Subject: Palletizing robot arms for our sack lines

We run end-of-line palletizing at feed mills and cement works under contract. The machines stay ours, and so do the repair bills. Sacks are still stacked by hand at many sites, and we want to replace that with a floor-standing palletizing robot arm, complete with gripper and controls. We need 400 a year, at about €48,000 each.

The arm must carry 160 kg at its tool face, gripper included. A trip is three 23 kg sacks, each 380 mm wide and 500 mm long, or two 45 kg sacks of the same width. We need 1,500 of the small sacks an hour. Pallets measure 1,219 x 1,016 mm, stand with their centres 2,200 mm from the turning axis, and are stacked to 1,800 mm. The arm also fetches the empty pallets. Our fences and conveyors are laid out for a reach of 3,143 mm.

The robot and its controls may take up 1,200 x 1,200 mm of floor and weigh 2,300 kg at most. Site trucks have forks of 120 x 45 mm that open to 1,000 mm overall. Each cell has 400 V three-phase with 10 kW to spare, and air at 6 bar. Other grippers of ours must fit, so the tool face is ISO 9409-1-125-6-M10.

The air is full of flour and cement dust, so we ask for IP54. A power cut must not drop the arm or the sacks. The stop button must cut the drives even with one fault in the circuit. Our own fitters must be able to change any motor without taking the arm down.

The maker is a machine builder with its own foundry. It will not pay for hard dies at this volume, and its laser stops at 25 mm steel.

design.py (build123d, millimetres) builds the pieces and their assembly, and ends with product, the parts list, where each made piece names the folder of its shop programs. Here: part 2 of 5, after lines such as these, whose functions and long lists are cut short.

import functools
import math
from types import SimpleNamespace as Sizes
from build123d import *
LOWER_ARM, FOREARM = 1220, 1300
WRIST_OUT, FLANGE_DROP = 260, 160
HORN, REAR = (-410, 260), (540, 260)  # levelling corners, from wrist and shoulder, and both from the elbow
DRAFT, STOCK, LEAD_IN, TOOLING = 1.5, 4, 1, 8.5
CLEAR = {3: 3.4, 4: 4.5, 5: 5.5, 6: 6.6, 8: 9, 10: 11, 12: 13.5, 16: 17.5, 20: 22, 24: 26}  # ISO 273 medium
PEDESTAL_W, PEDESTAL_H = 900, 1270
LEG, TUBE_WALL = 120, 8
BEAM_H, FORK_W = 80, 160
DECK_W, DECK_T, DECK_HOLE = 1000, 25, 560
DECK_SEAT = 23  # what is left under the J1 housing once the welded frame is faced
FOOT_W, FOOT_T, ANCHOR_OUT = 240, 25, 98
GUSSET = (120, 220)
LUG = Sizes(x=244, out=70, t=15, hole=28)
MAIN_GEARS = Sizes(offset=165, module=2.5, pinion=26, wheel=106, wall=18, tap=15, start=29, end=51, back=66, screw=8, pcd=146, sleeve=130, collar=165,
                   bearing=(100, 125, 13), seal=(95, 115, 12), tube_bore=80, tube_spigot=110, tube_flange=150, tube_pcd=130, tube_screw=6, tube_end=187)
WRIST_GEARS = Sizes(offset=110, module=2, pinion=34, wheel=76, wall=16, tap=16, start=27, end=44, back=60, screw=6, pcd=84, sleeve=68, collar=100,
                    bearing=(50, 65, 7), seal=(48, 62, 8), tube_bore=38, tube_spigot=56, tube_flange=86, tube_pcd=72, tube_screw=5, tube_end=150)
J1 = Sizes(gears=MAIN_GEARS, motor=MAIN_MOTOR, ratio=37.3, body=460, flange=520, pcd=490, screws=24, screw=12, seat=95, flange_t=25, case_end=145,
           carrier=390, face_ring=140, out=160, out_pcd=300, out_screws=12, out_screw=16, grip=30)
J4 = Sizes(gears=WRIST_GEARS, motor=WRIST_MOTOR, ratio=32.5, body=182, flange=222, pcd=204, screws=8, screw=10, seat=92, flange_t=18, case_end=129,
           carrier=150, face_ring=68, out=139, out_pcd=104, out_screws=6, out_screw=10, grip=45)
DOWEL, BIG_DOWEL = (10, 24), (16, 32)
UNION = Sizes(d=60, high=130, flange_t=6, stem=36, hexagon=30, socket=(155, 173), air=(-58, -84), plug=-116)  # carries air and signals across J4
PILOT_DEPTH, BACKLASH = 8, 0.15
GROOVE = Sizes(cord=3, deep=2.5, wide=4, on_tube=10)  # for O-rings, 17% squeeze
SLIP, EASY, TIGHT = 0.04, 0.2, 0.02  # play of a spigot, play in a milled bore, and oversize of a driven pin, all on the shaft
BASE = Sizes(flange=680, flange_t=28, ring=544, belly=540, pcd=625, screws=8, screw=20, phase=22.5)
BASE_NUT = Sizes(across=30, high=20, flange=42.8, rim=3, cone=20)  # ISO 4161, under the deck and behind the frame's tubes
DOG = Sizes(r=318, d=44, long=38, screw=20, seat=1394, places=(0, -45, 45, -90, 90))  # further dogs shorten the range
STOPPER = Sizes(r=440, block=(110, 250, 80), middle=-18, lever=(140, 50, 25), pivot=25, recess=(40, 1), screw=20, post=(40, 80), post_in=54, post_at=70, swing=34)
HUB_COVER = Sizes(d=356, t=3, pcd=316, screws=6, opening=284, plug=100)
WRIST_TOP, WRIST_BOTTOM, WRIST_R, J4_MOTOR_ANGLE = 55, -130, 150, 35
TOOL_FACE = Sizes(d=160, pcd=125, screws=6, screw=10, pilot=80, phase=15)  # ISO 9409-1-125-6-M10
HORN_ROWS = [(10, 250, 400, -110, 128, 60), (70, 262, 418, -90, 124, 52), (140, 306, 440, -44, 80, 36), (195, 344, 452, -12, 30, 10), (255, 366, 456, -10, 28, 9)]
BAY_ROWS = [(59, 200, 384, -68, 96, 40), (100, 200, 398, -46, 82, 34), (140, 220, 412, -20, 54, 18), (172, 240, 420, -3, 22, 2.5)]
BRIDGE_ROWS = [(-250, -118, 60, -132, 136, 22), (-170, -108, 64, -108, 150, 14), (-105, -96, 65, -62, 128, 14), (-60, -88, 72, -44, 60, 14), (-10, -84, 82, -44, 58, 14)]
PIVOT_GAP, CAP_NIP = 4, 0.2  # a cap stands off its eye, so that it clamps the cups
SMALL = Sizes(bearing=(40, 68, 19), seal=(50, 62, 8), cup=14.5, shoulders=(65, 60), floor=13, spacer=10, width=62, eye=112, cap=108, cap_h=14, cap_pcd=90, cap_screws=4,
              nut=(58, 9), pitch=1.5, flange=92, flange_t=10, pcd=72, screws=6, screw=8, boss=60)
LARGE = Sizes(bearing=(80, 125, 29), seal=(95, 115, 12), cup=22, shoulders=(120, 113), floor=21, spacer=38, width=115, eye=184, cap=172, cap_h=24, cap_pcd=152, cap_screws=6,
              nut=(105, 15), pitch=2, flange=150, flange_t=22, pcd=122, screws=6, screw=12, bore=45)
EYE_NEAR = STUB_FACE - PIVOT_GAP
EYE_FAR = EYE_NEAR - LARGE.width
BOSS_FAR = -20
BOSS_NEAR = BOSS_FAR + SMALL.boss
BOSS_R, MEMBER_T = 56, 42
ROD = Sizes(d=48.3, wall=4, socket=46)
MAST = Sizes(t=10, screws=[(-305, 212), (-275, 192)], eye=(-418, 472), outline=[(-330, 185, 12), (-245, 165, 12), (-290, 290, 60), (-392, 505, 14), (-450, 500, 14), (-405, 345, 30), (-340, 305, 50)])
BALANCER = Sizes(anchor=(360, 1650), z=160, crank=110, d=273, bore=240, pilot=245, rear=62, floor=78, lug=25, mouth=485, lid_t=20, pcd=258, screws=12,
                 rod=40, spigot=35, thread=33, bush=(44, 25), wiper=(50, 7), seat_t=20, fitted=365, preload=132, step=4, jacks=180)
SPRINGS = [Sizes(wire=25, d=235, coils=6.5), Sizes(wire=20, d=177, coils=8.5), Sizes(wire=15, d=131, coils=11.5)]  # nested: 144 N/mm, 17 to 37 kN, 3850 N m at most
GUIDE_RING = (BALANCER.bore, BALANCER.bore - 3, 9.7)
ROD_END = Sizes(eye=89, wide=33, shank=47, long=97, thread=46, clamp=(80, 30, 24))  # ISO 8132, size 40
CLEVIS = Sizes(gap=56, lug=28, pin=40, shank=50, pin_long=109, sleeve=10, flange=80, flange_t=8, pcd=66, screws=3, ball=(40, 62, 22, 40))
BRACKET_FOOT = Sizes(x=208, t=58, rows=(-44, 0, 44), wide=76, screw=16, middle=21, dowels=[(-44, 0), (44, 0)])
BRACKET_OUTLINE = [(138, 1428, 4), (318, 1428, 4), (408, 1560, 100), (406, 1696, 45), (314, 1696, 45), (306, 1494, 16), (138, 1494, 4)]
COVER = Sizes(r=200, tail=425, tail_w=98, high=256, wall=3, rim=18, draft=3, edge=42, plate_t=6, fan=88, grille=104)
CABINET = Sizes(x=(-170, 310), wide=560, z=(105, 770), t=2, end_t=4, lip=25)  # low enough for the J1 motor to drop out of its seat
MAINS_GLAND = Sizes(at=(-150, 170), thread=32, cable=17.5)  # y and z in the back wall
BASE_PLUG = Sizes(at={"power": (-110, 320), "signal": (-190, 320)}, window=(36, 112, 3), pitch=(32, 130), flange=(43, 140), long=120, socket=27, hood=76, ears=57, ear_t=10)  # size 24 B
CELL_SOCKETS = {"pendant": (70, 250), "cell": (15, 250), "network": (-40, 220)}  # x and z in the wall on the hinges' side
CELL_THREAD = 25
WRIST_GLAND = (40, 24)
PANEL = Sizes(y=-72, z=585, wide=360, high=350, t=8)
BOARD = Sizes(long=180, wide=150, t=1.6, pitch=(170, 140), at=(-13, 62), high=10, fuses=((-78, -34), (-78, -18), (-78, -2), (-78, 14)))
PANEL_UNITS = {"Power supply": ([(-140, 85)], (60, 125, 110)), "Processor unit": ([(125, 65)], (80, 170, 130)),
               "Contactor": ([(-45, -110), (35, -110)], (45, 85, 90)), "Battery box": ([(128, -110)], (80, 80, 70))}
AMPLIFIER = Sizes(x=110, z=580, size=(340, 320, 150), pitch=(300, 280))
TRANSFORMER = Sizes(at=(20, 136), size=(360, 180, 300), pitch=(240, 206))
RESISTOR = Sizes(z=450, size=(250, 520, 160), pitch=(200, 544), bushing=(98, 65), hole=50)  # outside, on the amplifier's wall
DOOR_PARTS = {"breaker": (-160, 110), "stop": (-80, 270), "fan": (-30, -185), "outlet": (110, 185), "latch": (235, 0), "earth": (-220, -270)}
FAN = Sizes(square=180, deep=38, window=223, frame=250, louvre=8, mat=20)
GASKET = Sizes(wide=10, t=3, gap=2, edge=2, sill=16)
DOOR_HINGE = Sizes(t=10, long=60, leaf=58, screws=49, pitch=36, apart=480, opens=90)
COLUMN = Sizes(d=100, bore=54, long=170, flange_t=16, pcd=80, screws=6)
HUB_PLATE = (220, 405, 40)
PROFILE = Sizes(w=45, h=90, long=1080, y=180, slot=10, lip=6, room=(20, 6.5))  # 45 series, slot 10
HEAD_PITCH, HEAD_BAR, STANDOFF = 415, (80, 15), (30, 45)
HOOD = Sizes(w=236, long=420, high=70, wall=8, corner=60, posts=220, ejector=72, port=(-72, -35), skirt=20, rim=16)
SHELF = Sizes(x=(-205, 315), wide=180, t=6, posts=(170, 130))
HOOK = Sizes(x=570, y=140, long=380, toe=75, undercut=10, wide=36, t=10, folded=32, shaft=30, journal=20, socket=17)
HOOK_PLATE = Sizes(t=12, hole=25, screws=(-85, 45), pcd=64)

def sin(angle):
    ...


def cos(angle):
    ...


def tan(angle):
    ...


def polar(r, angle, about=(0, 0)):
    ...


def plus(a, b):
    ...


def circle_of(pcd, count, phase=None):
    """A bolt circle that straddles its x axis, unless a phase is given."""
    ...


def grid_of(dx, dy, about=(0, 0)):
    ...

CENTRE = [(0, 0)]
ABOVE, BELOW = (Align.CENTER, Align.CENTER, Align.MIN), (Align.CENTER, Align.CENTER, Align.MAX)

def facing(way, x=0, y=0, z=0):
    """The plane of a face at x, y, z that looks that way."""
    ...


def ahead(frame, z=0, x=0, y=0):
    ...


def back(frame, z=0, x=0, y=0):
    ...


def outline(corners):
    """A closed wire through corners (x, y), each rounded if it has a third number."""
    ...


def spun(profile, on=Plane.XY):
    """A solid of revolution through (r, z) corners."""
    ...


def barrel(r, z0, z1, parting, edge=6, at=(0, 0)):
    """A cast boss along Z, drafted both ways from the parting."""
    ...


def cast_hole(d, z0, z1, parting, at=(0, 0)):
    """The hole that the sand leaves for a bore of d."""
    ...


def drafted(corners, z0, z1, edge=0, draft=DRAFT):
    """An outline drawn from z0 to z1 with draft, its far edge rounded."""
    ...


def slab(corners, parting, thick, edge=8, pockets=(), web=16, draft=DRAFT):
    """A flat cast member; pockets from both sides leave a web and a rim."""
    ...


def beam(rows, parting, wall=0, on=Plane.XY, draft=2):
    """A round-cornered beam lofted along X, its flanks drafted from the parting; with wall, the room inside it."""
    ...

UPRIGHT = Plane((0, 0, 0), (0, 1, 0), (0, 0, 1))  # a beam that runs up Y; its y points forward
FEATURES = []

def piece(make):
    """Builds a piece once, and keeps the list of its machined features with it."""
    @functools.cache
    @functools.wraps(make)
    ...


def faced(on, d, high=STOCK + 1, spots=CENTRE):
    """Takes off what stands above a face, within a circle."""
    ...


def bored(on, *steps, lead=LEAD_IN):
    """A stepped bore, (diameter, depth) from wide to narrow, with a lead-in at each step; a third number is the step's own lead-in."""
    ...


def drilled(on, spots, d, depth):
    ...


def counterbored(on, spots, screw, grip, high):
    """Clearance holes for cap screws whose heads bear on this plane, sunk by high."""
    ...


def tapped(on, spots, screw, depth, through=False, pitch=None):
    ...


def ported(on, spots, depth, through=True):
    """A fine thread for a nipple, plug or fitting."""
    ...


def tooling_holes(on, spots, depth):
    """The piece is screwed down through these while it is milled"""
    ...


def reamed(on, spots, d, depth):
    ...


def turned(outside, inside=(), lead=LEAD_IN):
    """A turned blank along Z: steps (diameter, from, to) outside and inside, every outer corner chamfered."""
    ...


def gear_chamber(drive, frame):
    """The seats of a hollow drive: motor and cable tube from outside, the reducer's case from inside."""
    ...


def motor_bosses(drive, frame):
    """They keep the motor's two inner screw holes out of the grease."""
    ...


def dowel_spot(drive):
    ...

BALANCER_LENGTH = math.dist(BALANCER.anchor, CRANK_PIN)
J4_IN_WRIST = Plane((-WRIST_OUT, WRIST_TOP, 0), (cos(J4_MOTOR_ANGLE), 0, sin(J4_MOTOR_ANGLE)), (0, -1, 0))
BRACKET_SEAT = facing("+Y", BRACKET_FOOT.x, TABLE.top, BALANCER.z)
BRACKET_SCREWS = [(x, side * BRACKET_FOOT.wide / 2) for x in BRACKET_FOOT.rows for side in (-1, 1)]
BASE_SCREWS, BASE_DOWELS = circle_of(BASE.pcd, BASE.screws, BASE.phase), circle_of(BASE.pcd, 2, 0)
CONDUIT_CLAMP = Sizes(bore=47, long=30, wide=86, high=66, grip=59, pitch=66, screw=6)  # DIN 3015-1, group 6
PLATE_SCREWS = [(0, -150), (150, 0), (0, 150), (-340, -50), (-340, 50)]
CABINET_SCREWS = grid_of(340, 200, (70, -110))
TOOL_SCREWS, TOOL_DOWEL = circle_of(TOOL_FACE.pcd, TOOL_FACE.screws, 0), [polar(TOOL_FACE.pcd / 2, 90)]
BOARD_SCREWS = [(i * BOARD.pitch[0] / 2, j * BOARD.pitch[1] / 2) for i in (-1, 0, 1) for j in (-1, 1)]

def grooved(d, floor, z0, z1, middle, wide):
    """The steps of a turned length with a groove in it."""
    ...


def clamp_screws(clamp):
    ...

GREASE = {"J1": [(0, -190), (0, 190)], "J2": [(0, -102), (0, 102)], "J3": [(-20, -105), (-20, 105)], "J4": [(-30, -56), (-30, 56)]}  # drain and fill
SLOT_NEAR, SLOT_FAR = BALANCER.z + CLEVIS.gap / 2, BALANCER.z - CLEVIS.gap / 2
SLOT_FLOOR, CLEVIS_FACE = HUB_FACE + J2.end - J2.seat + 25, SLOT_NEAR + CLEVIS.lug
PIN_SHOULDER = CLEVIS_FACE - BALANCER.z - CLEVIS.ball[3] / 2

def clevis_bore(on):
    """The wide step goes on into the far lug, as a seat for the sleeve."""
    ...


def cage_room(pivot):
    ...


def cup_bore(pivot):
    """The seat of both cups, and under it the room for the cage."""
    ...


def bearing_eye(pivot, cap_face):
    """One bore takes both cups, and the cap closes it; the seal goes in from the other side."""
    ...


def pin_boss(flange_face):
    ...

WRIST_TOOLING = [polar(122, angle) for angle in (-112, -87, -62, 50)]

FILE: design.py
@functools.cache
def wrist_housing_outside():
    deep = WRIST_TOP - WRIST_BOTTOM
    with BuildPart() as housing:
        wedge = slab(grid_of(2 * WRIST_R + 20, deep + 11, (-WRIST_OUT, WRIST_TOP - deep / 2)), 0, 2 * WRIST_R + 20, 0, draft=1.1)
        add(spun([(0, -8), (WRIST_R - 24, -8), (WRIST_R, 4, 10), (WRIST_R, deep + 8), (0, deep + 8)], J4_IN_WRIST) & wedge)
        add(beam(BRIDGE_ROWS, 0))
        add(spun([(0, EYE_NEAR + STOCK - 1), (97, EYE_NEAR + STOCK - 1), (104, 200), (0, 200)]), mode=Mode.SUBTRACT)  # room for the forearm's boss
        add(barrel(LARGE.eye / 2, EYE_FAR - STOCK, EYE_NEAR + STOCK, 0))
        add(beam(HORN_ROWS, 0, on=UPRIGHT))
        add(barrel(BOSS_R, BOSS_FAR - STOCK, BOSS_NEAR + STOCK, 0, 6, HORN))
        add([cast_hole(SMALL.seal[0], BOSS_FAR, BOSS_NEAR, 0, HORN), cast_hole(LARGE.seal[1], EYE_FAR, EYE_NEAR, 0)], mode=Mode.SUBTRACT)
    return housing.part


@functools.cache
def wrist_housing_room():
    gears, seat = J4.gears, J4.body / 2 - STOCK
    with BuildPart() as room:
        add(beam([(x, y0 + 18, y1 - 38, z0 + 18, z1 - 18, 8) for x, y0, y1, z0, z1, _ in BRIDGE_ROWS], 0, draft=0))
        add([barrel(LARGE.eye / 2 - 4, -150, 160, 0, 0), barrel(118, EYE_NEAR - 14, 160, 160, 0)], mode=Mode.SUBTRACT)
        add(spun([(0, 58), (WRIST_R - 2, 58), (WRIST_R - 2, 200), (0, 200)], J4_IN_WRIST), mode=Mode.SUBTRACT)
        add(spun([(0, gears.wall), (seat, gears.wall), (seat + 6, 25), (WRIST_R - 20, 25, 6), (WRIST_R - 20, 60, 1), (seat, 60), (seat, J4.seat + STOCK),
                  (WRIST_R - 20, J4.seat + STOCK, 8), (WRIST_R - 17, 200), (0, 200)], J4_IN_WRIST))
        add([spun([(0, 10), (12, 10), (12, 70), (0, 70)], ahead(J4_IN_WRIST, 0, *spot)) for spot in WRIST_TOOLING], mode=Mode.SUBTRACT)
        add(motor_bosses(J4, J4_IN_WRIST), mode=Mode.SUBTRACT)
    return room.part


@functools.cache
def wrist_housing_bay():
    """The hollow of the horn, round motor and cables."""
    return beam(BAY_ROWS, 0, on=UPRIGHT, draft=0) + spun([(0, -STOCK + 0.5), (86, -STOCK + 0.5), (91, -190), (0, -190)], J4_IN_WRIST)


@piece
def make_wrist_housing():
    with BuildPart() as housing:
        add(wrist_housing_outside())
        add([wrist_housing_room(), wrist_housing_bay()], mode=Mode.SUBTRACT)
        tooling_holes(ahead(J4_IN_WRIST, J4.seat + STOCK), WRIST_TOOLING, J4.seat + 12)
        for way, z in (("+Z", WRIST_R), ("-Z", -WRIST_R)):
            tooling_holes(facing(way, -WRIST_OUT, -100, z), [(-20, 0), (20, 0)], 22)
        tooling_holes(facing("+Z", -398, 192, 34), CENTRE, 50)
        faced(ahead(J4_IN_WRIST, WRIST_TOP - WRIST_BOTTOM), 2 * WRIST_R + 6, 7)
        faced(ahead(J4_IN_WRIST, J4.seat), J4.flange + 4)
        faced(back(J4_IN_WRIST), 144)
        faced(back(J4_IN_WRIST, 0, J4.gears.offset), J4.motor.corner + 4, 30)
        gear_chamber(J4, J4_IN_WRIST)
        ported(back(J4_IN_WRIST), GREASE["J4"], J4.gears.wall + 1)
        faced(facing("-Z", z=EYE_FAR - STOCK), LARGE.eye + 6, 5)
        bearing_eye(LARGE, facing("-Z", z=EYE_FAR))
        pin_boss(facing("+Z", *HORN, BOSS_NEAR))
    return housing.part


@functools.cache
def balancer_bracket_outside():
    return slab(BRACKET_OUTLINE, BALANCER.z, CLEVIS.gap + 2 * (CLEVIS.lug + 3), 2)


@functools.cache
def balancer_bracket_gap():
    with BuildPart() as gap:
        extrude(Pos(0, 0, SLOT_FAR) * Face(outline([(290, 1526), (420, 1526), (420, 1710), (290, 1710)])), CLEVIS.gap, dir=(0, 0, 1))
    return gap.part


@piece
def make_balancer_bracket():
    with BuildPart() as bracket:
        add(balancer_bracket_outside())
        add(balancer_bracket_gap(), mode=Mode.SUBTRACT)
        half = CLEVIS_FACE + 3 - BALANCER.z
        for way, side in (("+Z", 1), ("-Z", -1)):
            tooling_holes(facing(way, z=BALANCER.z + side * half), [(x, side * y) for x, y in ((186, 1466), (310, 1470), (332, 1575), (384, 1575))], half + 1)
        faced(back(BRACKET_SEAT, 0, BRACKET_FOOT.middle), 230, 7)
        reamed(back(BRACKET_SEAT), BRACKET_FOOT.dowels, BIG_DOWEL[0], BIG_DOWEL[1] / 2 + 1)
        counterbored(ahead(BRACKET_SEAT, BRACKET_FOOT.t), BRACKET_SCREWS, BRACKET_FOOT.screw, BRACKET_FOOT.t, 6)
        clevis_bore(facing("+Z", *BALANCER.anchor, CLEVIS_FACE))
    return bracket.part


def hood_outline(inset=0):
    return [(x, y, HOOD.corner - inset) for x, y in grid_of(HOOD.w - 2 * inset, HOOD.long - 2 * inset)]


@functools.cache
def vacuum_head_outside():
    with BuildPart() as hood:
        add(drafted(hood_outline(), 0, 10, 3))
        add(drafted(hood_outline(HOOD.rim - HOOD.wall), 0, HOOD.high, 12, 4))
    return hood.part


def vacuum_head_room():
    return drafted(hood_outline(HOOD.rim), 0, HOOD.high - HOOD.wall - 2, 6, 4)


HOOD_POSTS = [(0, -HOOD.posts / 2), (0, HOOD.posts / 2)]
EJECTOR_SCREWS = [(0, -68), (0, 68)]


@piece
def make_vacuum_head():
    top = facing("+Z", z=HOOD.high)
    with BuildPart() as hood:
        add(vacuum_head_outside())
        add(vacuum_head_room(), mode=Mode.SUBTRACT)
        tooling_holes(top, HOOD_POSTS, HOOD.wall + 2)
        faced(ahead(top, 0, HOOD.ejector), 44)  # the sprue stands here
        drilled(top, HOOD_POSTS, CLEAR[10], HOOD.wall + 2)
        drilled(ahead(top, 0, HOOD.ejector), CENTRE, 24, HOOD.wall + 2)
        tapped(ahead(top, 0, HOOD.ejector), EJECTOR_SCREWS, 6, HOOD.wall + 2, through=True)
        ported(top, [HOOD.port], HOOD.wall + 2)  # to the vacuum switch and the blow-off valve
    return hood.part


# ================================================================ covers
def cover_outline(grow=0):
    """The teardrop round the elbow and the J3 motor."""
    r, tail = COVER.r + grow, COVER.tail + grow
    slope = math.degrees(math.asin(COVER.r / math.hypot(COVER.tail, COVER.tail_w)) - math.atan2(COVER.tail_w, COVER.tail))
    wide, narrow = (r + r * sin(slope)) / cos(slope), (r - tail * sin(slope)) / cos(slope)
    return [(-tail, -narrow, 62 + grow), (r, -wide, r), (r, wide, r), (-tail, narrow, 62 + grow)]


def cover_form(grow):
    return drafted(cover_outline(grow), 0, COVER.high + grow, COVER.edge + grow, COVER.draft)


def cover_screws():
    rim = COVER.rim / 2 + 1
    tail, side = cover_outline(rim)[-1], cover_outline(rim)[-2]
    flank = [(x, tail[1] + (side[1] - tail[1]) * (x - tail[0]) / (side[0] - tail[0])) for x in (-350, -170)]
    half = [*flank, polar(COVER.r + rim, 90), polar(COVER.r + rim, 30)]
    return half + [(x, -y) for x, y in half]


@piece
def make_elbow_cover():
    with BuildPart() as cover:
        add(cover_form(0))
        extrude(Face(outline(cover_outline(COVER.rim))), COVER.wall, dir=(0, 0, 1))
        fillet(cover.faces().filter_by(Plane.XY).sort_by(Axis.Z)[1].inner_wires()[0].edges(), 1.6)
        add(cover_form(-COVER.wall), mode=Mode.SUBTRACT)
        drilled(facing("+Z", z=COVER.wall), cover_screws(), CLEAR[5], COVER.wall)
        drilled(facing("-X", -COVER.tail - COVER.rim - 1, 0, 20), CENTRE, 60, 32)  # arch for the conduit
        drilled(facing("+Z", z=COVER.high), CENTRE, COVER.fan, COVER.wall + 1)
    return cover.part


def flat_plate(corners, t, holes=(), windows=()):
    """A laser-cut blank: an outline, round holes (spots, d) and windows."""
    with BuildSketch() as blank:
        add(Face(outline(corners)))
        for spots, d in holes:
            with Locations(*spots):
                Circle(d / 2, mode=Mode.SUBTRACT)
        for window in windows:
            add(Face(outline(window)), mode=Mode.SUBTRACT)
    FEATURES.append(Sizes(kind="blank", face=blank.face(), t=t))
    extrude(blank.sketch, t, dir=(0, 0, 1))


def rounded(dx, dy, r, about=(0, 0)):
    return [(x, y, r) for x, y in grid_of(dx, dy, about)]


@piece
def make_elbow_plate():
    window = [(-258, -93, 10), (-70, -93, 6), (-50, -124, 10), (86, -124, 70), (86, 124, 70), (-50, 124, 10), (-70, 93, 6), (-258, 93, 10)]
    vents = [rounded(130, 20, 9, (-230, side * 113)) for side in (-1, 1)]  # the fan's air leaves here, past the motor
    with BuildPart() as plate:
        flat_plate(cover_outline(COVER.rim), COVER.plate_t, [(PLATE_SCREWS, CLEAR[6])], [window, *vents])
        tapped(facing("+Z", z=COVER.plate_t), cover_screws(), 5, COVER.plate_t, through=True)
    return plate.part


@piece
def make_hub_cover():
    with BuildPart() as cover:
        flat_plate(rounded(HUB_COVER.d, HUB_COVER.d, HUB_COVER.d / 2), HUB_COVER.t, [(circle_of(HUB_COVER.pcd, HUB_COVER.screws, 0), CLEAR[6]), (CENTRE, HUB_COVER.plug)])
    return cover.part


@piece
def make_hose_mast():
    with BuildPart() as mast:
        flat_plate(MAST.outline, MAST.t, [(MAST.screws, CLEAR[10]), ([MAST.eye], 12)])
    return mast.part


# ================================================================ pedestal
LEG_LONG = PEDESTAL_H - DECK_SEAT - BEAM_H - FOOT_T
LEG_PITCH = PEDESTAL_W - LEG
SPAN = PEDESTAL_W - 2 * LEG


def box_tube(w, h, long):
    """EN 10219 hollow section along Z, about its middle."""
    with BuildSketch() as section:
        RectangleRounded(w, h, 2 * TUBE_WALL)
        RectangleRounded(w - 2 * TUBE_WALL, h - 2 * TUBE_WALL, TUBE_WALL, mode=Mode.SUBTRACT)
    FEATURES.append(Sizes(kind="tube", w=w, h=h, long=long))
    extrude(section.sketch, long / 2, both=True)


@piece
def make_leg():
    with BuildPart() as leg:
        box_tube(LEG, LEG, LEG_LONG)
        drilled(facing("+X", LEG / 2, 0, 300 - LEG_LONG / 2), CENTRE, 6, TUBE_WALL)  # vent for welding
    return leg.part


@piece
def make_fork_pocket():
    with BuildPart() as pocket:
        box_tube(FORK_W, BEAM_H, PEDESTAL_W)
    return pocket.part


@piece
def make_rail():
    with BuildPart() as rail:
        box_tube(LEG, BEAM_H, SPAN)
        drilled(facing("-Y", y=-BEAM_H / 2), CENTRE, 6, TUBE_WALL)  # vent for welding
    return rail.part


@piece
def make_bearer():
    with BuildPart() as bearer:
        box_tube(LEG, BEAM_H, SPAN)
        tapped(facing("+Y", y=BEAM_H / 2), [(0, y) for _, y in CABINET_SCREWS[1:3]], 8, TUBE_WALL, through=True)
    return bearer.part


@piece
def make_deck():
    with BuildPart() as deck:
        flat_plate(rounded(DECK_W, PEDESTAL_W, 30), DECK_T, [(CENTRE, DECK_HOLE)])
        tooling_holes(facing("+Z", z=DECK_T), grid_of(600, 600), DECK_T)
        faced(facing("+Z", z=DECK_SEAT), BASE.flange + 6, DECK_T - DECK_SEAT + 1)
        drilled(facing("+Z", z=DECK_SEAT), BASE_SCREWS, CLEAR[BASE.screw], DECK_SEAT)
        reamed(facing("+Z", z=DECK_SEAT), BASE_DOWELS, BIG_DOWEL[0], BIG_DOWEL[1] / 2 + 1)
    return deck.part


STOP_POSTS = [polar((STOPPER.lever[1] + STOPPER.post[0] + TIGHT) / 2, 180 + side * (STOPPER.swing + 90), polar(STOPPER.post_at, 180 + side * STOPPER.swing)) for side in (-1, 1)]


@piece
def make_stop_block():
    """z = 0 is its top, at the lever's pivot."""
    with BuildPart() as block:
        with Locations((STOPPER.middle, 0)):
            Box(*STOPPER.block, align=BELOW)
        tapped(facing("+Z"), CENTRE, STOPPER.screw, 32)
        for post in STOP_POSTS:
            bored(facing("+Z", *post), (STOPPER.post[0], STOPPER.post_in))
    return block.part


@piece
def make_stop_lever():
    long, wide, thick = STOPPER.lever
    with BuildPart() as lever:
        flat_plate([(-long, -wide / 2, 10), (30, -wide / 2, 24), (30, wide / 2, 24), (-long, wide / 2, 10)], thick)
        d, deep = STOPPER.recess
        seat = facing("+Z", z=thick - deep)
        faced(seat, d, deep + 2)  # keeps the lever free under its screw's head, however thick the plate is rolled
        reamed(seat, CENTRE, STOPPER.pivot, thick)
    return lever.part


@piece
def make_stop_dog():
    with BuildPart() as dog:
        turned([(DOG.d, 0, DOG.long)], [(CLEAR[DOG.screw], 0, DOG.long)])
    return dog.part


@piece
def make_foot():
    with BuildPart() as plate:
        flat_plate(rounded(FOOT_W, FOOT_W, 20, (20, 20)), FOOT_T, [([(ANCHOR_OUT, 0), (0, ANCHOR_OUT)], CLEAR[24])])
    return plate.part


@piece
def make_lifting_lug():
    half = BEAM_H / 2 - 2 * TUBE_WALL
    with BuildPart() as lug:
        flat_plate([(0, -half), (LUG.out, -half - 14, 30), (LUG.out, half + 14, 30), (0, half)], LUG.t, [([(LUG.out - 33, 0)], LUG.hole)])
    return lug.part


@piece
def make_gusset():
    with BuildPart() as gusset:
        flat_plate([(12, 0), (GUSSET[0], 0), (GUSSET[0], 15), (15, GUSSET[1]), (0, GUSSET[1]), (0, 12)], LUG.t)
    return gusset.part


# ================================================================ passive pivots
def cone_back(pivot):
    return pivot.floor + pivot.cup - pivot.bearing[2]


def nut_face(pivot):
    return cone_back(pivot) + 2 * pivot.bearing[2] + pivot.spacer


def journal(pivot, root):
    """Seal land, seat of both cones, relief and thread for the locknut."""
    d, nut, relief = pivot.bearing[0], nut_face(pivot), 2 * pivot.pitch
    FEATURES.append(Sizes(kind="thread", d=d, pitch=pivot.pitch, z=(nut - 1, nut + pivot.nut[1] + 3)))
    return [(pivot.seal[0] - SLIP / 2, root, cone_back(pivot)), (d, cone_back(pivot), nut - 1 - relief), (d - relief, nut - 1 - relief, nut - 1), (d, nut - 1, nut + pivot.nut[1] + 3)]


PIN_ROOT = -PIVOT_GAP - SMALL.boss

@piece
def make_pivot_pin():
    with BuildPart() as pin:
        turned([(SMALL.flange, PIN_ROOT - SMALL.flange_t, PIN_ROOT), *journal(SMALL, PIN_ROOT)])
        drilled(facing("-Z", z=PIN_ROOT - SMALL.flange_t), circle_of(SMALL.pcd, SMALL.screws), CLEAR[SMALL.screw], SMALL.flange_t)
        tip = nut_face(SMALL) + SMALL.nut[1] + 3
        add(spun([(0, tip - 4), (4 * tan(30), tip), (0, tip)]), mode=Mode.SUBTRACT)  # centre hole
    return pin.part


STUB_HEADS = -PIVOT_GAP - LARGE.screw


@piece
def make_stub_shaft():
    root = -PIVOT_GAP - LARGE.flange_t
    with BuildPart() as shaft:
        steps = journal(LARGE, -PIVOT_GAP)
        turned([(LARGE.flange - EASY, root, -PIVOT_GAP), *steps], [(LARGE.bore, root, steps[-1][2])])
        counterbored(facing("+Z", z=STUB_HEADS), circle_of(LARGE.pcd, LARGE.screws), LARGE.screw, STUB_HEADS - root, LARGE.screw)
    return shaft.part


def cup_spacer(pivot):
    with BuildPart() as ring:
        turned([(pivot.bearing[1] - 0.2, 0, pivot.spacer)], [(pivot.shoulders[1], 0, pivot.spacer)], 0.5)
    return ring.part


@piece
def make_small_spacer():
    return cup_spacer(SMALL)


@piece
def make_large_spacer():
    return cup_spacer(LARGE)


CAP_GRIP, CAP_ROOF, WRIST_NIPPLE = 7, 5, (48, 0)
FELT_RING = (72, 50, 7)  # on the nose of the wrist's stub shaft, between grease and cable way


def pivot_cap(pivot, gland=0):
    """z = 0 is the underside of the rim; the spigot holds the cups down."""
    spigot, roof = nut_face(pivot) - pivot.bearing[2] + pivot.cup - pivot.width - CAP_NIP, pivot.cap_h - CAP_ROOF
    cage = spigot + cage_room(pivot)
    with BuildPart() as cap:
        turned([(pivot.bearing[1] - 0.1, spigot, 0), (pivot.cap, 0, pivot.cap_h)], [(pivot.shoulders[0], spigot, cage), (pivot.seal[1] + 1, cage, roof), (gland, roof, pivot.cap_h)], 0.3)
        ported(facing("+Z", z=pivot.cap_h), [WRIST_NIPPLE] if gland else CENTRE, CAP_ROOF)
        counterbored(facing("+Z", z=CAP_GRIP), circle_of(pivot.cap_pcd, pivot.cap_screws), 6, CAP_GRIP, pivot.cap_h - CAP_GRIP)
    return cap.part


@piece
def make_small_cap():
    return pivot_cap(SMALL)


@piece
def make_large_cap():
    return pivot_cap(LARGE)


@piece
def make_wrist_cap():
    return pivot_cap(LARGE, WRIST_GLAND[0])


@piece
def make_rod_eye():
    top = facing("+Z", z=SMALL.width)
    with BuildPart() as eye:
        turned([(SMALL.eye, 0, SMALL.width)], [(SMALL.seal[1] - 4, 0, SMALL.width)], 2)
        bored(facing("+X", SMALL.eye / 2, 0, SMALL.width / 2), (ROD.d + 0.2, SMALL.eye / 2 - ROD.socket), lead=0)
        bored(top, *cup_bore(SMALL), (SMALL.seal[1], SMALL.width + 0.5, 0))
        tapped(top, circle_of(SMALL.cap_pcd, SMALL.cap_screws), 6, 14)
    return eye.part


@piece
def make_rod_tube():
    with BuildPart() as tube:
        with BuildSketch():
            Circle(ROD.d / 2)
            Circle(ROD.d / 2 - ROD.wall, mode=Mode.SUBTRACT)
        extrude(amount=FOREARM - 2 * ROD.socket)
        drilled(facing("+X", ROD.d / 2, 0, 80), CENTRE, 3, ROD.wall + 1)  # vent for welding
    return tube.part


# ================================================================ gearing
SHOULDER_OF_SHAFT, GEAR_PILOT = 20, 4


def teeth(module, count, z0, z1):
    """Cuts 20 degree involute teeth into the blank, one of them on +X."""
    pitch = module * count / 2
    base, root, tip = pitch * cos(20), pitch - 1.25 * module, pitch + module + 0.3
    involute = lambda r: math.degrees(math.sqrt((r / base) ** 2 - 1) - math.acos(base / r))
    half_gap = lambda r: 90 / count + math.degrees(BACKLASH / 2 / pitch) + involute(max(r, base)) - involute(pitch)
    start = max(base, root)
    flanks = [[Vector(*polar(r, side * half_gap(r))) for r in (start, (start + tip) / 2, tip)] for side in (-1, 1)]
    feet = [Vector(*polar(root, side * half_gap(root))) for side in (-1, 1)]
    edges = [*(Edge.make_three_point_arc(*flank) for flank in flanks), Edge.make_line(flanks[0][2], flanks[1][2]), Edge.make_line(*feet)]
    edges += [Edge.make_line(low, flank[0]) for low, flank in zip(feet, flanks) if start > root]
    gap = Solid.extrude(Pos(0, 0, z0) * Face(Wire(edges)), (0, 0, z1 - z0))
    add([Rot(0, 0, (k + 0.5) * 360 / count) * gap for k in range(count)], mode=Mode.SUBTRACT)


def keyway_top(motor):
    return motor.shaft / 2 + 3.3  # DIN 6885


def pinion(drive):
    gears, motor = drive.gears, drive.motor
    ends = SHOULDER_OF_SHAFT, motor.shaft_end + 1
    with BuildPart() as gear:
        turned([(gears.module * (gears.pinion + 2), *ends)], [(motor.shaft, *ends)], 0.6)
        teeth(gears.module, gears.pinion, *ends)
        with Locations((0, 0, ends[0])):
            Box(keyway_top(motor), motor.key[0], ends[1] - ends[0], align=(Align.MIN, Align.CENTER, Align.MIN), mode=Mode.SUBTRACT)
    return gear.part


@piece
def make_main_pinion():
    return pinion(J1)


@piece
def make_wrist_pinion():
    return pinion(J4)


def gear_heads(gears):
    return gears.start + gears.screw + 1


def centre_gear(gears):
    seat, pilot = gears.start + gears.bearing[2], gears.end - GEAR_PILOT
    with BuildPart() as gear:
        turned([(gears.module * (gears.wheel + 2), gears.start, gears.end)],
               [(gears.bearing[1], gears.start, seat), (gears.bearing[1] - 7, seat, pilot), (gears.sleeve, pilot, gears.end)], 0.6)
        counterbored(facing("-Z", z=gear_heads(gears)), circle_of(gears.pcd, 6), gears.screw, gears.end - gear_heads(gears), gears.screw + 1)
        tooling_holes(facing("-Z", z=gears.start), circle_of(round(0.8 * gears.module * gears.wheel), 4), gears.end - gears.start)
        teeth(gears.module, gears.wheel, gears.start, gears.end)
    return gear.part


@piece
def make_main_centre_gear():
    return centre_gear(MAIN_GEARS)


@piece
def make_wrist_centre_gear():
    return centre_gear(WRIST_GEARS)


TUBE_FLANGE_T = 8


def cable_tube(gears):
    """The gear's bearing is tight in the gear, which turns under the load, and slides on the tube."""
    seat = gears.start + gears.bearing[2]
    spigot = grooved(gears.tube_spigot - EASY, gears.tube_spigot - 2 * GROOVE.deep, 0, gears.start, GROOVE.on_tube, GROOVE.wide)
    with BuildPart() as tube:
        turned([(gears.tube_flange, -TUBE_FLANGE_T, 0), *spigot, (gears.bearing[0] - SLIP / 2, gears.start, seat + 1), (gears.seal[0], seat + 1, gears.tube_end)],
               [(gears.tube_bore, -TUBE_FLANGE_T, gears.tube_end)], 0.6)
        drilled(facing("-Z", z=-TUBE_FLANGE_T), circle_of(gears.tube_pcd, 4), CLEAR[gears.tube_screw], TUBE_FLANGE_T)
    return tube.part


@piece
def make_main_cable_tube():
    return cable_tube(MAIN_GEARS)


@piece
def make_wrist_cable_tube():
    return cable_tube(WRIST_GEARS)


FLANGE_FACE = WRIST_TOP + FLANGE_DROP


@piece
def make_tool_flange():
    top, seal, pilot, (near, far) = J4.out - PILOT_DEPTH, J4.out + J4.gears.seal[2], FLANGE_FACE - PILOT_DEPTH, UNION.socket
    face = Plane((0, 0, FLANGE_FACE), (cos(TOOL_FACE.phase), sin(TOOL_FACE.phase), 0), (0, 0, 1))
    with BuildPart() as flange:
        turned([(J4.carrier + 20, top, FLANGE_FACE - 12), (TOOL_FACE.d, FLANGE_FACE - 12, FLANGE_FACE)],
               [(J4.carrier, top, J4.out), (J4.gears.seal[1], J4.out, seal), (COLUMN.bore, seal, near), (UNION.hexagon, near, far), (COLUMN.bore, far, pilot), (TOOL_FACE.pilot, pilot, FLANGE_FACE)])
        add(prism(6, UNION.hexagon + EASY, near, far), mode=Mode.SUBTRACT)  # turns the stem of the rotary union
        counterbored(facing("+Z", z=J4.out + J4.grip), circle_of(J4.out_pcd, J4.out_screws), J4.out_screw, J4.grip, FLANGE_FACE - J4.out - J4.grip)
        tooling_holes(face, circle_of(140, 4, 15), FLANGE_FACE - J4.out)
        tapped(face, TOOL_SCREWS, TOOL_FACE.screw, 18)
        reamed(face, TOOL_DOWEL, DOWEL[0], DOWEL[1] / 2 + 1)
        reamed(facing("-Z", z=J4.out), dowel_spot(J4), DOWEL[0], DOWEL[1] / 2 + 1)
    return flange.part


# ================================================================ balancer
SPRING_TOP = BALANCER.mouth - 5
SPRING_FOOT = SPRING_TOP - BALANCER.fitted
SEAT_BACK, ROD_NUT, ROD_COLLAR = SPRING_FOOT - BALANCER.seat_t, SPRING_FOOT + 14, SPRING_FOOT + 38
SEAT_MIDDLE, LID_NOSE, LID_FACE = (SEAT_BACK + SPRING_FOOT) / 2, SPRING_TOP - 3 * BALANCER.step, BALANCER.mouth + BALANCER.lid_t
ROD_TIP, ROD_PLAY, WIPER_SEAT = round(BALANCER_LENGTH - ROD_END.long, 2), 0.1, LID_FACE - BALANCER.wiper[1]
JACK_PORTS = circle_of(BALANCER.jacks, 2, 90)
SPRING_ENDS = [(SPRING_FOOT + k * BALANCER.step, SPRING_TOP - k * BALANCER.step) for k in range(len(SPRINGS))]
SPRING_PILOTS = [spring.d - 2 * spring.wire - 2 for spring in SPRINGS]  # each centres one spring and carries the next


@piece
def make_balancer_lug():
    (_, seat, wide, _), b = CLEVIS.ball, BALANCER
    with BuildPart() as lug:
        flat_plate([(34, -52, 46), (105, b.rear), (-105, b.rear), (-34, -52, 46)], b.lug, [(CENTRE, seat - 6)])
        bored(facing("+Z", z=b.lug), (seat, wide))
    return lug.part


@piece
def make_balancer_bottom():
    b = BALANCER
    with BuildPart() as bottom:
        turned([(b.d, b.rear, b.floor), (b.pilot - 0.1, b.floor, b.floor + 3)], lead=3)
        drilled(facing("-Z", z=b.rear), [(90, -45)], 6, b.floor + 3 - b.rear)  # breather
        ported(facing("-Z", z=b.rear), JACK_PORTS, b.floor + 3 - b.rear)  # for the jack screws that push the rod out to its pin
    return bottom.part


@piece
def make_balancer_case():
    """Honed cylinder tube, H8 inside: the guide ring runs in its bore."""
    b = BALANCER
    with BuildPart() as case:
        turned([(b.d, b.floor, b.mouth)], [(b.pilot, b.floor, b.floor + 8), (b.bore, b.floor + 8, b.mouth - 8), (b.pilot, b.mouth - 8, b.mouth)])
        tapped(facing("+Z", z=b.mouth), circle_of(b.pcd, b.screws), 8, 18)
    return case.part


@piece
def make_balancer_lid():
    b = BALANCER
    with BuildPart() as lid:
        pilots = [(d, top - b.step, top) for d, (_, top) in zip(SPRING_PILOTS, SPRING_ENDS)]
        turned([*pilots[::-1], (b.pilot - 0.1, SPRING_TOP, b.mouth), (b.d, b.mouth, LID_FACE)], [(b.bush[0], LID_NOSE, WIPER_SEAT), (b.wiper[0], WIPER_SEAT, LID_FACE)])
        drilled(facing("+Z", z=LID_FACE), circle_of(b.pcd, b.screws), CLEAR[8], b.lid_t)
    return lid.part


@piece
def make_spring_seat():
    b = BALANCER
    with BuildPart() as seat:
        feet = [foot for foot, _ in SPRING_ENDS]
        rim = grooved(b.bore - 1, GUIDE_RING[1], SEAT_BACK, SPRING_FOOT, SEAT_MIDDLE, GUIDE_RING[2])
        turned([*rim, *zip(SPRING_PILOTS, feet, feet[1:] + [ROD_COLLAR])], [(70, SEAT_BACK, ROD_NUT), (b.spigot, ROD_NUT, ROD_COLLAR)])
        drilled(facing("+Z", z=ROD_COLLAR), circle_of(84, 4), 8, ROD_COLLAR - SEAT_BACK)  # air passes from side to side
    return seat.part


@piece
def make_balancer_rod():
    b, threads = BALANCER, ((ROD_NUT - 33, ROD_NUT), (ROD_TIP + 5, ROD_TIP + ROD_END.thread - 2))
    FEATURES.extend(Sizes(kind="thread", d=b.thread, pitch=2, z=z) for z in threads)
    with BuildPart() as rod:
        turned([(b.thread, *threads[0]), (b.thread - 3, ROD_NUT, ROD_NUT + 5), (b.spigot - 0.1, ROD_NUT + 5, ROD_COLLAR), (b.rod - ROD_PLAY, ROD_COLLAR, ROD_TIP),
                (b.thread - 3, ROD_TIP, ROD_TIP + 5), (b.thread, *threads[1])])
    return rod.part


def coil_spring(k):
    with BuildPart() as spring:
        with BuildSketch():
            Circle(SPRINGS[k].d / 2)
            Circle(SPRINGS[k].d / 2 - SPRINGS[k].wire, mode=Mode.SUBTRACT)
        extrude(amount=SPRING_ENDS[k][1] - SPRING_ENDS[k][0])
    return spring.part


@piece
def make_outer_spring():
    return coil_spring(0)


@piece
def make_middle_spring():
    return coil_spring(1)


@piece
def make_inner_spring():
    return coil_spring(2)


@piece
def make_clevis_pin():
    """Its shoulder and the sleeve keep the ball in the middle of the gap."""
    c, head = CLEVIS, facing("-Z", z=-CLEVIS.flange_t)
    with BuildPart() as pin:
        turned([(c.flange, -c.flange_t, 0), (c.shank - SLIP / 2, 0, PIN_SHOULDER), (c.pin + TIGHT, PIN_SHOULDER, c.pin_long)])
        drilled(head, circle_of(c.pcd, c.screws), CLEAR[6], c.flange_t)
        ported(head, CENTRE, 14, through=False)  # for the puller
    return pin.part


@piece
def make_clevis_sleeve():
    with BuildPart() as sleeve:
        turned([(CLEVIS.shank - 0.5, 0, CLEVIS.sleeve - SLIP)], [(CLEVIS.pin + EASY, 0, CLEVIS.sleeve - SLIP)], 0.5)
    return sleeve.part


# ================================================================ vacuum tool
HUB_SCREWS = [(x, y) for x in (-85, -30, 30, 85) for y in (-PROFILE.y, PROFILE.y)]
BAR_SCREWS = grid_of(44, 2 * PROFILE.y)
HOOK_PLATE_SCREWS = grid_of(40, HOOK_PLATE.screws[1], (HOOK_PLATE.screws[0], 0))
HUB_SADDLE, COLUMN_DOWELS = facing("-Z", 50), circle_of(COLUMN.pcd, 2, 0)
VALVE_AT, TANK_AT = (205, 0), (-155, 0)
VALVE_SCREWS, TANK_SCREWS = grid_of(130, 120, (20, 0)), grid_of(50, 110)


@piece
def make_tool_column():
    with BuildPart() as column:
        turned([(COLUMN.d - SLIP, -COLUMN.long - 5, -COLUMN.flange_t), (TOOL_FACE.d, -COLUMN.flange_t, 0), (TOOL_FACE.pilot - SLIP, 0, 6)], [(COLUMN.bore, -COLUMN.long - 5, 6)])
        drilled(facing("+Z"), TOOL_SCREWS, CLEAR[TOOL_FACE.screw], COLUMN.flange_t)
        reamed(facing("+Z"), TOOL_DOWEL, DOWEL[0], COLUMN.flange_t + 1)
        tapped(facing("-Z", z=-COLUMN.long - 5), circle_of(COLUMN.pcd, COLUMN.screws), 10, 24)
        reamed(facing("-Z", z=-COLUMN.long - 5), COLUMN_DOWELS, DOWEL[0], DOWEL[1] / 2 + 1)
    return column.part


@piece
def make_hub_plate():
    top = facing("+Z", z=HUB_PLATE[2])
    with BuildPart() as plate:
        Box(*HUB_PLATE, align=ABOVE)
        tooling_holes(top, HUB_SCREWS[:2] + HUB_SCREWS[-2:], HUB_PLATE[2])
        bored(top, (COLUMN.d, 5), (COLUMN.bore, HUB_PLATE[2] + 0.5))
        drilled(top, HUB_SCREWS, CLEAR[8], HUB_PLATE[2])
        drilled(ahead(top, -5), circle_of(COLUMN.pcd, COLUMN.screws), CLEAR[10], HUB_PLATE[2] - 5)
        reamed(ahead(top, -5), COLUMN_DOWELS, DOWEL[0], DOWEL[1] / 2 + 1)
        tapped(top, grid_of(*SHELF.posts), 10, 24)
        tapped(HUB_SADDLE, CENTRE, 6, 14)
    return plate.part


def profile_outline():
    """The extrusion's section: one slot at each narrow side and two at each wide one."""
    p, corners = PROFILE, []
    slot = [(-p.slot / 2, 0), (-p.slot / 2, p.lip), (-p.room[0] / 2, p.lip), (-p.room[0] / 2, p.lip + 2), (-p.slot / 2, p.lip + p.room[1])]
    slot += [(-u, v) for u, v in slot[::-1]]
    for turn, (along, out, places) in enumerate([(p.w, p.h, [0]), (p.h, p.w, [-p.w / 2, p.w / 2])] * 2):
        side = [(-along / 2, -out / 2 + 2), (-along / 2 + 2, -out / 2)] + [(at + u, v - out / 2) for at in places for u, v in slot]
        corners += [tuple(round(c, 3) for c in Vector(*point).rotate(Axis.Z, 90 * turn))[:2] for point in side]
    return corners, [grid_of(p.w - 8, 18)]


@piece
def make_tool_beam():
    corners, hollows = profile_outline()
    with BuildPart() as beam_:
        extrude(Face(outline(corners), [outline(hollow) for hollow in hollows]), PROFILE.long / 2, both=True)
    return beam_.part


@piece
def make_head_bar():
    with BuildPart() as bar:
        flat_plate(rounded(HEAD_BAR[0], HUB_PLATE[1], 6), HEAD_BAR[1])
        drilled(facing("+Z", z=HEAD_BAR[1]), BAR_SCREWS, CLEAR[8], HEAD_BAR[1])
        tapped(facing("+Z", z=HEAD_BAR[1]), HOOD_POSTS, 10, HEAD_BAR[1], through=True)
    return bar.part


@piece
def make_standoff():
    with BuildPart() as post:
        turned([(STANDOFF[0], 0, STANDOFF[1])], [(CLEAR[10], 0, STANDOFF[1])], 0)
    return post.part


@piece
def make_skirt():
    with BuildPart() as skirt:
        flat_plate(hood_outline(), HOOD.skirt, windows=[hood_outline(HOOD.rim + 6)])
    return skirt.part


@piece
def make_shelf():
    screws = [plus(VALVE_AT, spot) for spot in VALVE_SCREWS] + [plus(TANK_AT, spot) for spot in TANK_SCREWS]
    with BuildPart() as shelf:
        flat_plate(rounded(SHELF.x[1] - SHELF.x[0], SHELF.wide, 12, (sum(SHELF.x) / 2, 0)), SHELF.t,
                   [(CENTRE, COLUMN.d + 4), (grid_of(*SHELF.posts), CLEAR[10]), (screws, CLEAR[6]), ([TANK_AT], 36)], [rounded(50, 84, 12, (160, 0))])
    return shelf.part


@piece
def make_hook_plate():
    with BuildPart() as plate:
        flat_plate([(-125, -45, 5), (42, -45, 20), (42, 45, 20), (-125, 45, 5)], HOOK_PLATE.t)
        top = facing("+Z", z=HOOK_PLATE.t)
        drilled(top, HOOK_PLATE_SCREWS, CLEAR[8], HOOK_PLATE.t)
        reamed(top, CENTRE, HOOK_PLATE.hole, HOOK_PLATE.t + 1)
        tapped(top, circle_of(HOOK_PLATE.pcd, 4), 6, HOOK_PLATE.t, through=True)
    return plate.part


BEAM_SIDE = PROFILE.y + PROFILE.w / 2
HOOK_PIN = BEAM_SIDE - 16


@piece
def make_hook_shaft():
    with BuildPart() as shaft:
        tip, end = -BEAM_SIDE - HOOK_PLATE.t - 2, BEAM_SIDE - 0.5
        turned([(HOOK.journal - 0.06, tip, -end), (HOOK.shaft, -end, end)], [(0, tip, end - 32), (HOOK.socket, end - 32, end)])
        reamed(facing("+X", HOOK.shaft / 2 + 0.5, 0, HOOK_PIN), CENTRE, 5, HOOK.shaft + 1)
    return shaft.part


@piece
def make_hook():
    """The toe is undercut, and lies level when the hook leans on the 1219 mm side of a pallet."""
    w, tip = HOOK.wide / 2, HOOK.long
    point = tip - 26 - (HOOK.toe - w) * tan(HOOK.undercut)
    with BuildPart() as hook:
        flat_plate([(-28, -28, 27), (50, -28, 40), (90, -w, 40), (tip, -w, 24), (tip, w, 20), (point + 12, HOOK.toe, 4), (point, HOOK.toe, 4), (tip - 26, w, 6), (90, w, 40), (50, 28, 40), (-28, 28, 27)],
                   HOOK.t, [(CENTRE, HOOK.shaft + 0.3)])
    return hook.part


# ================================================================ controller
CABINET_DEEP = CABINET.x[1] - CABINET.x[0]
SHELL_HIGH = CABINET.z[1] - CABINET.z[0] - 2 * CABINET.end_t
SHELL_FOOT = CABINET.z[0] + CABINET.end_t
PANEL_SCREWS = grid_of(PANEL.wide - 20, PANEL.high - 20)
BACK_WALL = facing("-X", CABINET.x[0])  # its y runs down
SIDE_WALL = facing("+Y", AMPLIFIER.x, CABINET.wide / 2, AMPLIFIER.z)
DOOR = facing("+X", CABINET.x[1] + GASKET.gap, 0, sum(CABINET.z) / 2)
HINGE_AXIS = (DOOR.origin.X + CABINET.t + DOOR_HINGE.t / 2, -(CABINET.wide + DOOR_HINGE.t) / 2, sum(CABINET.z) / 2)
HINGE_SCREWS = [(0, (i * DOOR_HINGE.apart + j * DOOR_HINGE.pitch) / 2) for i in (-1, 1) for j in (-1, 1)]
WALL_LEAF = facing("-Y", HINGE_AXIS[0] - DOOR_HINGE.screws, -CABINET.wide / 2, HINGE_AXIS[2])
DOOR_LEAF = ahead(DOOR, CABINET.t, HINGE_AXIS[1] + DOOR_HINGE.screws)
CLINCH_HOLE = 6.4  # for a self-clinching nut M5
PANEL_FACE = facing("+X", CABINET.x[0] + CABINET.t + PANEL.t, PANEL.y, PANEL.z)
MAINS_SEAT, PLUG_SEATS = facing("-X", CABINET.x[0], *MAINS_GLAND.at), [facing("-X", CABINET.x[0], *at) for at in BASE_PLUG.at.values()]
CELL_SEATS = [facing("-Y", x, -CABINET.wide / 2, z) for x, z in CELL_SOCKETS.values()]
RESISTOR_SEAT = facing("+Y", AMPLIFIER.x, CABINET.wide / 2, RESISTOR.z)
DOOR_SIZE = (CABINET.wide - 8, SHELL_HIGH)


def ears(size):
    return [(0, -size[1] / 2 - 8), (0, size[1] / 2 + 8)]


UNIT_SCREWS = [plus(at, ear) for places, size in PANEL_UNITS.values() for at in places for ear in ears(size)]


@piece
def make_cabinet_shell():
    c, middle = CABINET, (sum(CABINET.x) / 2, 0)
    with BuildPart() as shell:
        with BuildSketch(Plane.XY.offset(SHELL_FOOT)):
            with Locations(middle):
                RectangleRounded(CABINET_DEEP, c.wide, 2 * c.t)
                RectangleRounded(CABINET_DEEP - 2 * c.t, c.wide - 2 * c.t, c.t, mode=Mode.SUBTRACT)
            with Locations((c.x[1], 0)):
                Rectangle(10, c.wide - 2 * c.lip, mode=Mode.SUBTRACT)
        extrude(amount=SHELL_HIGH)
        drilled(MAINS_SEAT, CENTRE, MAINS_GLAND.thread + 0.3, c.t)
        for seat in PLUG_SEATS:
            extrude(seat * Face(outline(rounded(*BASE_PLUG.window))), c.t, dir=-seat.z_dir, mode=Mode.SUBTRACT)
            drilled(seat, grid_of(*BASE_PLUG.pitch), CLEAR[4], c.t)
        for seat in CELL_SEATS:
            drilled(seat, CENTRE, CELL_THREAD + 0.3, c.t)
        drilled(RESISTOR_SEAT, grid_of(*RESISTOR.pitch), 6, c.t)
        drilled(RESISTOR_SEAT, [RESISTOR.bushing], RESISTOR.hole, c.t)
        drilled(ahead(BACK_WALL, 0, PANEL.y, -PANEL.z), PANEL_SCREWS, CLEAR[5], c.t)
        drilled(SIDE_WALL, grid_of(*AMPLIFIER.pitch), CLEAR[6], c.t)
        drilled(WALL_LEAF, HINGE_SCREWS, CLINCH_HOLE, c.t)
    return shell.part


EARTH_STUDS = [(150, -210), (150, -50), (-90, -20)]  # for the supply alone, for transformer and door, and for the panel
PANEL_STUD, TRANSFORMER_STUDS = (75, -158), grid_of(*TRANSFORMER.pitch, TRANSFORMER.at)
ROOF_CLAMP = Plane((*polar(150, 215), CABINET.end_t), (cos(35), sin(35), 0), (0, 0, 1))  # it aims the harness at the J1 axis


@piece
def make_cabinet_floor():
    with BuildPart() as floor:
        flat_plate(rounded(CABINET_DEEP, CABINET.wide, 4, (sum(CABINET.x) / 2, 0)), CABINET.end_t,
                   [(CABINET_SCREWS, CLEAR[8]), (EARTH_STUDS, 6), (TRANSFORMER_STUDS, 8)])
    return floor.part


@piece
def make_cabinet_roof():
    with BuildPart() as roof:
        flat_plate(rounded(CABINET_DEEP, CABINET.wide, 4, (sum(CABINET.x) / 2, 0)), CABINET.end_t)
        tapped(ROOF_CLAMP, clamp_screws(CONDUIT_CLAMP), CONDUIT_CLAMP.screw, CABINET.end_t, through=True)
    return roof.part


@piece
def make_door_sill():
    with BuildPart() as sill:
        flat_plate(grid_of(CABINET.wide - 2 * CABINET.lip, GASKET.sill), CABINET.end_t)
    return sill.part


BREAKER_SCREWS = grid_of(48, 48, DOOR_PARTS["breaker"])


@piece
def make_cabinet_door():
    """The fan blows filtered air in low, over the transformer, and it leaves through a second filter at the top."""
    vents = [rounded(FAN.window, FAN.window, 2, DOOR_PARTS[name]) for name in ("fan", "outlet")]
    clinched = [(HINGE_AXIS[1] + DOOR_HINGE.screws, y) for _, y in HINGE_SCREWS]
    with BuildPart() as door:
        flat_plate(rounded(*DOOR_SIZE, 6), CABINET.t,
                   [(BREAKER_SCREWS, CLEAR[5]), (clinched, CLINCH_HOLE), ([DOOR_PARTS["earth"]], 6),
                    ([DOOR_PARTS["breaker"]], 44), ([DOOR_PARTS["stop"], DOOR_PARTS["latch"]], 22.3)], vents)
    return door.part


@piece
def make_mounting_panel():
    top = facing("+Z", z=PANEL.t)
    with BuildPart() as panel:
        flat_plate(rounded(PANEL.wide, PANEL.high, 5), PANEL.t)
        tapped(top, PANEL_SCREWS + UNIT_SCREWS, 5, PANEL.t, through=True)
        tapped(ahead(top, 0, *BOARD.at), BOARD_SCREWS, 3, PANEL.t, through=True)
        drilled(top, [PANEL_STUD], 6, PANEL.t)
    return panel.part


@piece
def make_stop_board():
    with BuildPart() as board:
        flat_plate(grid_of(BOARD.long, BOARD.wide), BOARD.t, [(BOARD_SCREWS, 3.2), ([(x + 11.25, y) for x, y in BOARD.fuses], 2.7)])
    return board.part


# ================================================================ bought parts, modelled simply
def ring(outer, inner, z0, z1):
    return spun([(inner / 2, z0), (outer / 2, z0), (outer / 2, z1), (inner / 2, z1)])


def prism(sides, across, z0, z1, on=Plane.XY):
    corners = [polar(across / 2 / cos(180 / sides), (k + 0.5) * 360 / sides) for k in range(sides)]
    return on * Solid.extrude(Pos(0, 0, z0) * Face(outline(corners)), (0, 0, z1 - z0))


@functools.cache
def cap_screw(d, long):
    head, key = {3: (5.5, 2.5), 4: (7, 3), 5: (8.5, 4), 6: (10, 5), 8: (13, 6), 10: (16, 8), 12: (18, 10), 16: (24, 14), 20: (30, 17)}[d]  # ISO 4762
    with BuildPart() as screw:
        add(spun([(0, -long), (d / 2 - 0.5, -long), (d / 2, 0.5 - long), (d / 2, 0), (head / 2, 0), (head / 2, 0.9 * d), (0.45 * head, d), (0, d)]))
        add(prism(6, key, 0.45 * d, d), mode=Mode.SUBTRACT)
    return screw.part


@functools.cache
def button_screw(d, long):
    head, high, key = {5: (9.5, 2.75, 3), 6: (10.5, 3.3, 4)}[d]  # ISO 7380
    with BuildPart() as screw:
        add(spun([(0, -long), (d / 2 - 0.5, -long), (d / 2, 0.5 - long), (d / 2, 0), (head / 2, 0), (head / 2, 0.45 * high, 1.2), (0.21 * head, high), (0, high)]))
        add(prism(6, key, 0.4 * high, high), mode=Mode.SUBTRACT)
    return screw.part


@functools.cache
def hex_nut(d, across, high):
    return Part() + prism(6, across, 0, high) - ring(d, 0, 0, high)


@functools.cache
def flange_nut():
    """z = 0 is the face that bears under the deck."""
    bore, edge = BASE.screw / 2, BASE_NUT.flange / 2
    with BuildPart() as nut:
        add(hex_nut(BASE.screw, BASE_NUT.across, BASE_NUT.high))
        add(spun([(bore, 0), (edge, 0), (edge, BASE_NUT.rim), (bore, BASE_NUT.rim + (edge - bore) * tan(BASE_NUT.cone))]))
    return nut.part


@functools.cache
def dowel(d, long):
    r = (d + TIGHT) / 2  # m6
    return Part() + spun([(0, 0), (0.4 * d, 0), (r, d / 10), (r, long - d / 10), (0.4 * d, long), (0, long)])


@functools.cache
def clinch_nut():
    return Part() + ring(8.7, 5, 0, 2) + ring(CLINCH_HOLE, 5, -0.9, 0)


@functools.cache
def plain_ring(outer, inner, high):
    return Part() + ring(outer, inner, 0, high)


@functools.cache
def o_ring(bore, cord):
    return Torus((bore + cord) / 2, cord / 2)


@functools.cache
def lip_seal(shaft, bore, wide):
    lip, rim = shaft / 2 - 0.2, bore / 2 + 0.15  # press allowance of DIN 3760
    return Part() + spun([(lip + 1, 0), (rim, 0), (rim, wide), (bore / 2 - 1.5, wide), (bore / 2 - 1.5, 1.5), (lip + 2.5, 1.5), (lip + 2.5, wide - 2), (lip + 1, wide - 2), (lip, wide - 3)])


@functools.cache
def ball_rings(bore, outside, wide):
    race = (bore + 0.42 * (outside - bore)) / 2
    edge, seat = outside / 2 - 0.15 * (outside - bore), (outside + TIGHT) / 2  # as in an N7 bore
    outer = [(race + 0.03, 0.5), (edge, 0.5), (edge, 0), (seat, 0), (seat, wide), (edge, wide), (edge, wide - 0.5), (race + 0.03, wide - 0.5)]
    return Part() + ring(2 * race, bore, 0, wide), Part() + spun(outer)


@functools.cache
def taper_rings(bore, outside, wide, cup):
    """Cone with its rollers, back face at z = 0, and cup."""
    big, small = (bore + 0.72 * (outside - bore)) / 2, (bore + 0.42 * (outside - bore)) / 2
    seat = outside / 2 + TIGHT  # as in a P7 bore
    return (Part() + spun([(bore / 2, 0), (big - 2, 0), (big, wide - cup), (small, wide), (bore / 2, wide)]),
            Part() + spun([(big + 0.03, wide - cup), (seat, wide - cup), (seat, wide), (small + 0.03, wide)]))


@functools.cache
def locknut(thread, outside, high):
    with BuildPart() as nut:
        add(ring(outside, thread, 0, high))
        with PolarLocations(outside / 2, 4):
            Box(5, 6, high, align=ABOVE, mode=Mode.SUBTRACT)
    return nut.part


@functools.cache
def grease_nipple():
    with BuildPart() as nipple:
        add(spun([(0, -5.5), (5, -5.5), (5, 4), (2.2, 6.5), (3.25, 9.5), (2, 12.5), (0, 12.5)]))
        add(prism(6, 11, 0, 4))
    return nipple.part


@functools.cache
def drain_plug():
    return Part() + ring(10, 0, -7, 1) - prism(6, 5, -3, 1)


@functools.cache
def push_in_fitting():
    return Part() + ring(10, 0, -7, 0) + prism(6, 14, 0, 8)


@functools.cache
def shoulder_screw():
    """ISO 7379; z = 0 is its shoulder."""
    head = STOPPER.lever[2] + EASY
    return Part() + ring(STOPPER.screw, 0, -27, 0) + ring(STOPPER.pivot - SLIP, 0, 0, head) + ring(36, 0, head, head + 16) - prism(6, 12, head + 6, head + 16)


@functools.cache
def tube_bush():
    """It keeps the harness off the mouth of a cable tube, which ends at z = 0."""
    r = MAIN_GEARS.tube_bore / 2 + TIGHT
    return Part() + spun([(r - 1, -16), (r, -16), (r, 0), (r + 5, 0), (r + 5, 4), (r - 3, 4, 4), (r - 3, -10)])


def socket_boss(radius, z, d):
    """A round socket on a motor's -Y side."""
    return spun([(0, radius - 6), (d / 2, radius - 6), (d / 2, radius + SOCKET_HIGH), (0, radius + SOCKET_HIGH)], facing("-Y", z=z))


SOCKET_HIGH, MOTOR_CORD = 8, 2.5


def encoder_socket(motor):
    return -motor.stator - motor.brake - 18

def motor_parts(m):
    """An AC servo motor: wound stator in its frame, magnet rotor on its shaft, spring-applied brake, encoder under its cap, and the key."""
    FEATURES.clear()
    air, neck, tail, groove = round(0.56 * m.square), m.shaft + 10, -m.stator - m.brake, m.spigot / 2 - 2
    with BuildPart() as stator:
        Box(m.square, m.square, m.flange, align=BELOW)
        Cylinder(m.corner / 2, m.flange, align=BELOW, mode=Mode.INTERSECT)
        add(prism(8, m.square - 4, -m.stator, -m.flange))
        add(spun([(0, 0), ((m.spigot - SLIP) / 2, 0), ((m.spigot - SLIP) / 2, 2.6), (groove, 2.6), (groove, 6), ((m.spigot - SLIP) / 2, 6), ((m.spigot - SLIP) / 2, m.spigot_h), (0, m.spigot_h)]))
        add(socket_boss(m.square / 2 - 2, -m.socket, m.plug + 7))
        add([ring(air, 0, -m.stator, -m.flange - 8), ring(neck, 0, -m.flange - 8, m.spigot_h)], mode=Mode.SUBTRACT)
        drilled(facing("+Z"), circle_of(m.pcd, 4), CLEAR[m.screw], m.flange)
    with BuildPart() as key:
        with BuildSketch(facing("+X", m.shaft / 2 + 3 - m.key[1], 0, (SHOULDER_OF_SHAFT + m.shaft_end) / 2)):
            SlotOverall(m.key[2], m.key[0], rotation=90)
        extrude(amount=m.key[1])
    with BuildPart() as rotor:
        add([ring(20 - SLIP, 0, tail - 12, 8 - m.stator), ring(air - 2, 0, 8 - m.stator, -m.flange - 9), ring(neck - SLIP, 0, -m.flange - 9, SHOULDER_OF_SHAFT),
             ring(m.shaft - SLIP / 2, 0, SHOULDER_OF_SHAFT, m.shaft_end), ring(air, 0, tail + 14, tail + 22)])
        add(key.part, mode=Mode.SUBTRACT)
        tapped(facing("+Z", z=m.shaft_end), CENTRE, m.end_screw, 19)
    with BuildPart() as brake:
        add(prism(8, m.square, tail, -m.stator))
        add([ring(20, 0, tail, -m.stator), ring(air + 4, 0, tail + 13.8, tail + 22.2)], mode=Mode.SUBTRACT)
    with BuildPart() as encoder:
        add(spun([(0, tail - m.encoder), (m.cap / 2 - 10, tail - m.encoder, 12), (m.cap / 2, tail), (0, tail)]))
        add(socket_boss(m.cap / 2 - 3, encoder_socket(m), 20))
        add(ring(0.5 * m.cap, 0, tail - m.encoder + 12, tail), mode=Mode.SUBTRACT)
    rotor.part.features = list(FEATURES)
    return Sizes(stator=stator.part, rotor=rotor.part, brake=brake.part, encoder=encoder.part, key=key.part, o_ring=(round(2 * groove), MOTOR_CORD))


def unit_part(builder):
    builder.part.features = list(FEATURES)
    FEATURES.clear()
    return builder.part


def reducer_case(drive, ends, flange, groove, closed=False):
    with BuildPart() as case:
        add([ring(drive.body - EASY, drive.carrier - EASY + 0.1, *ends), ring(drive.flange, drive.body - 10, *flange), ring(drive.carrier + 2, drive.carrier - 20, flange[0] + 2, flange[1] - 2)])
        if closed:
            add(ring(drive.body - 10, 0, ends[1] - 3, ends[1]))
        add(ring(drive.body + 1, drive.body - 2 * GROOVE.deep, groove - GROOVE.wide / 2, groove + GROOVE.wide / 2), mode=Mode.SUBTRACT)
        drilled(facing("+Z", z=flange[1]), circle_of(drive.pcd, drive.screws), CLEAR[drive.screw], drive.flange_t)
    return unit_part(case), ring(drive.carrier + 2, drive.carrier - 20.1, flange[0] + 1.95, flange[1] - 1.95)


def ring_in(bore):
    """The O-ring of a spigot that goes into this bore."""
    return round(bore - 2 * GROOVE.deep), GROOVE.cord


def face_groove(drive):
    return ring(drive.face_ring + 2 * GROOVE.wide, drive.face_ring, drive.out - GROOVE.deep, drive.out + GROOVE.deep)
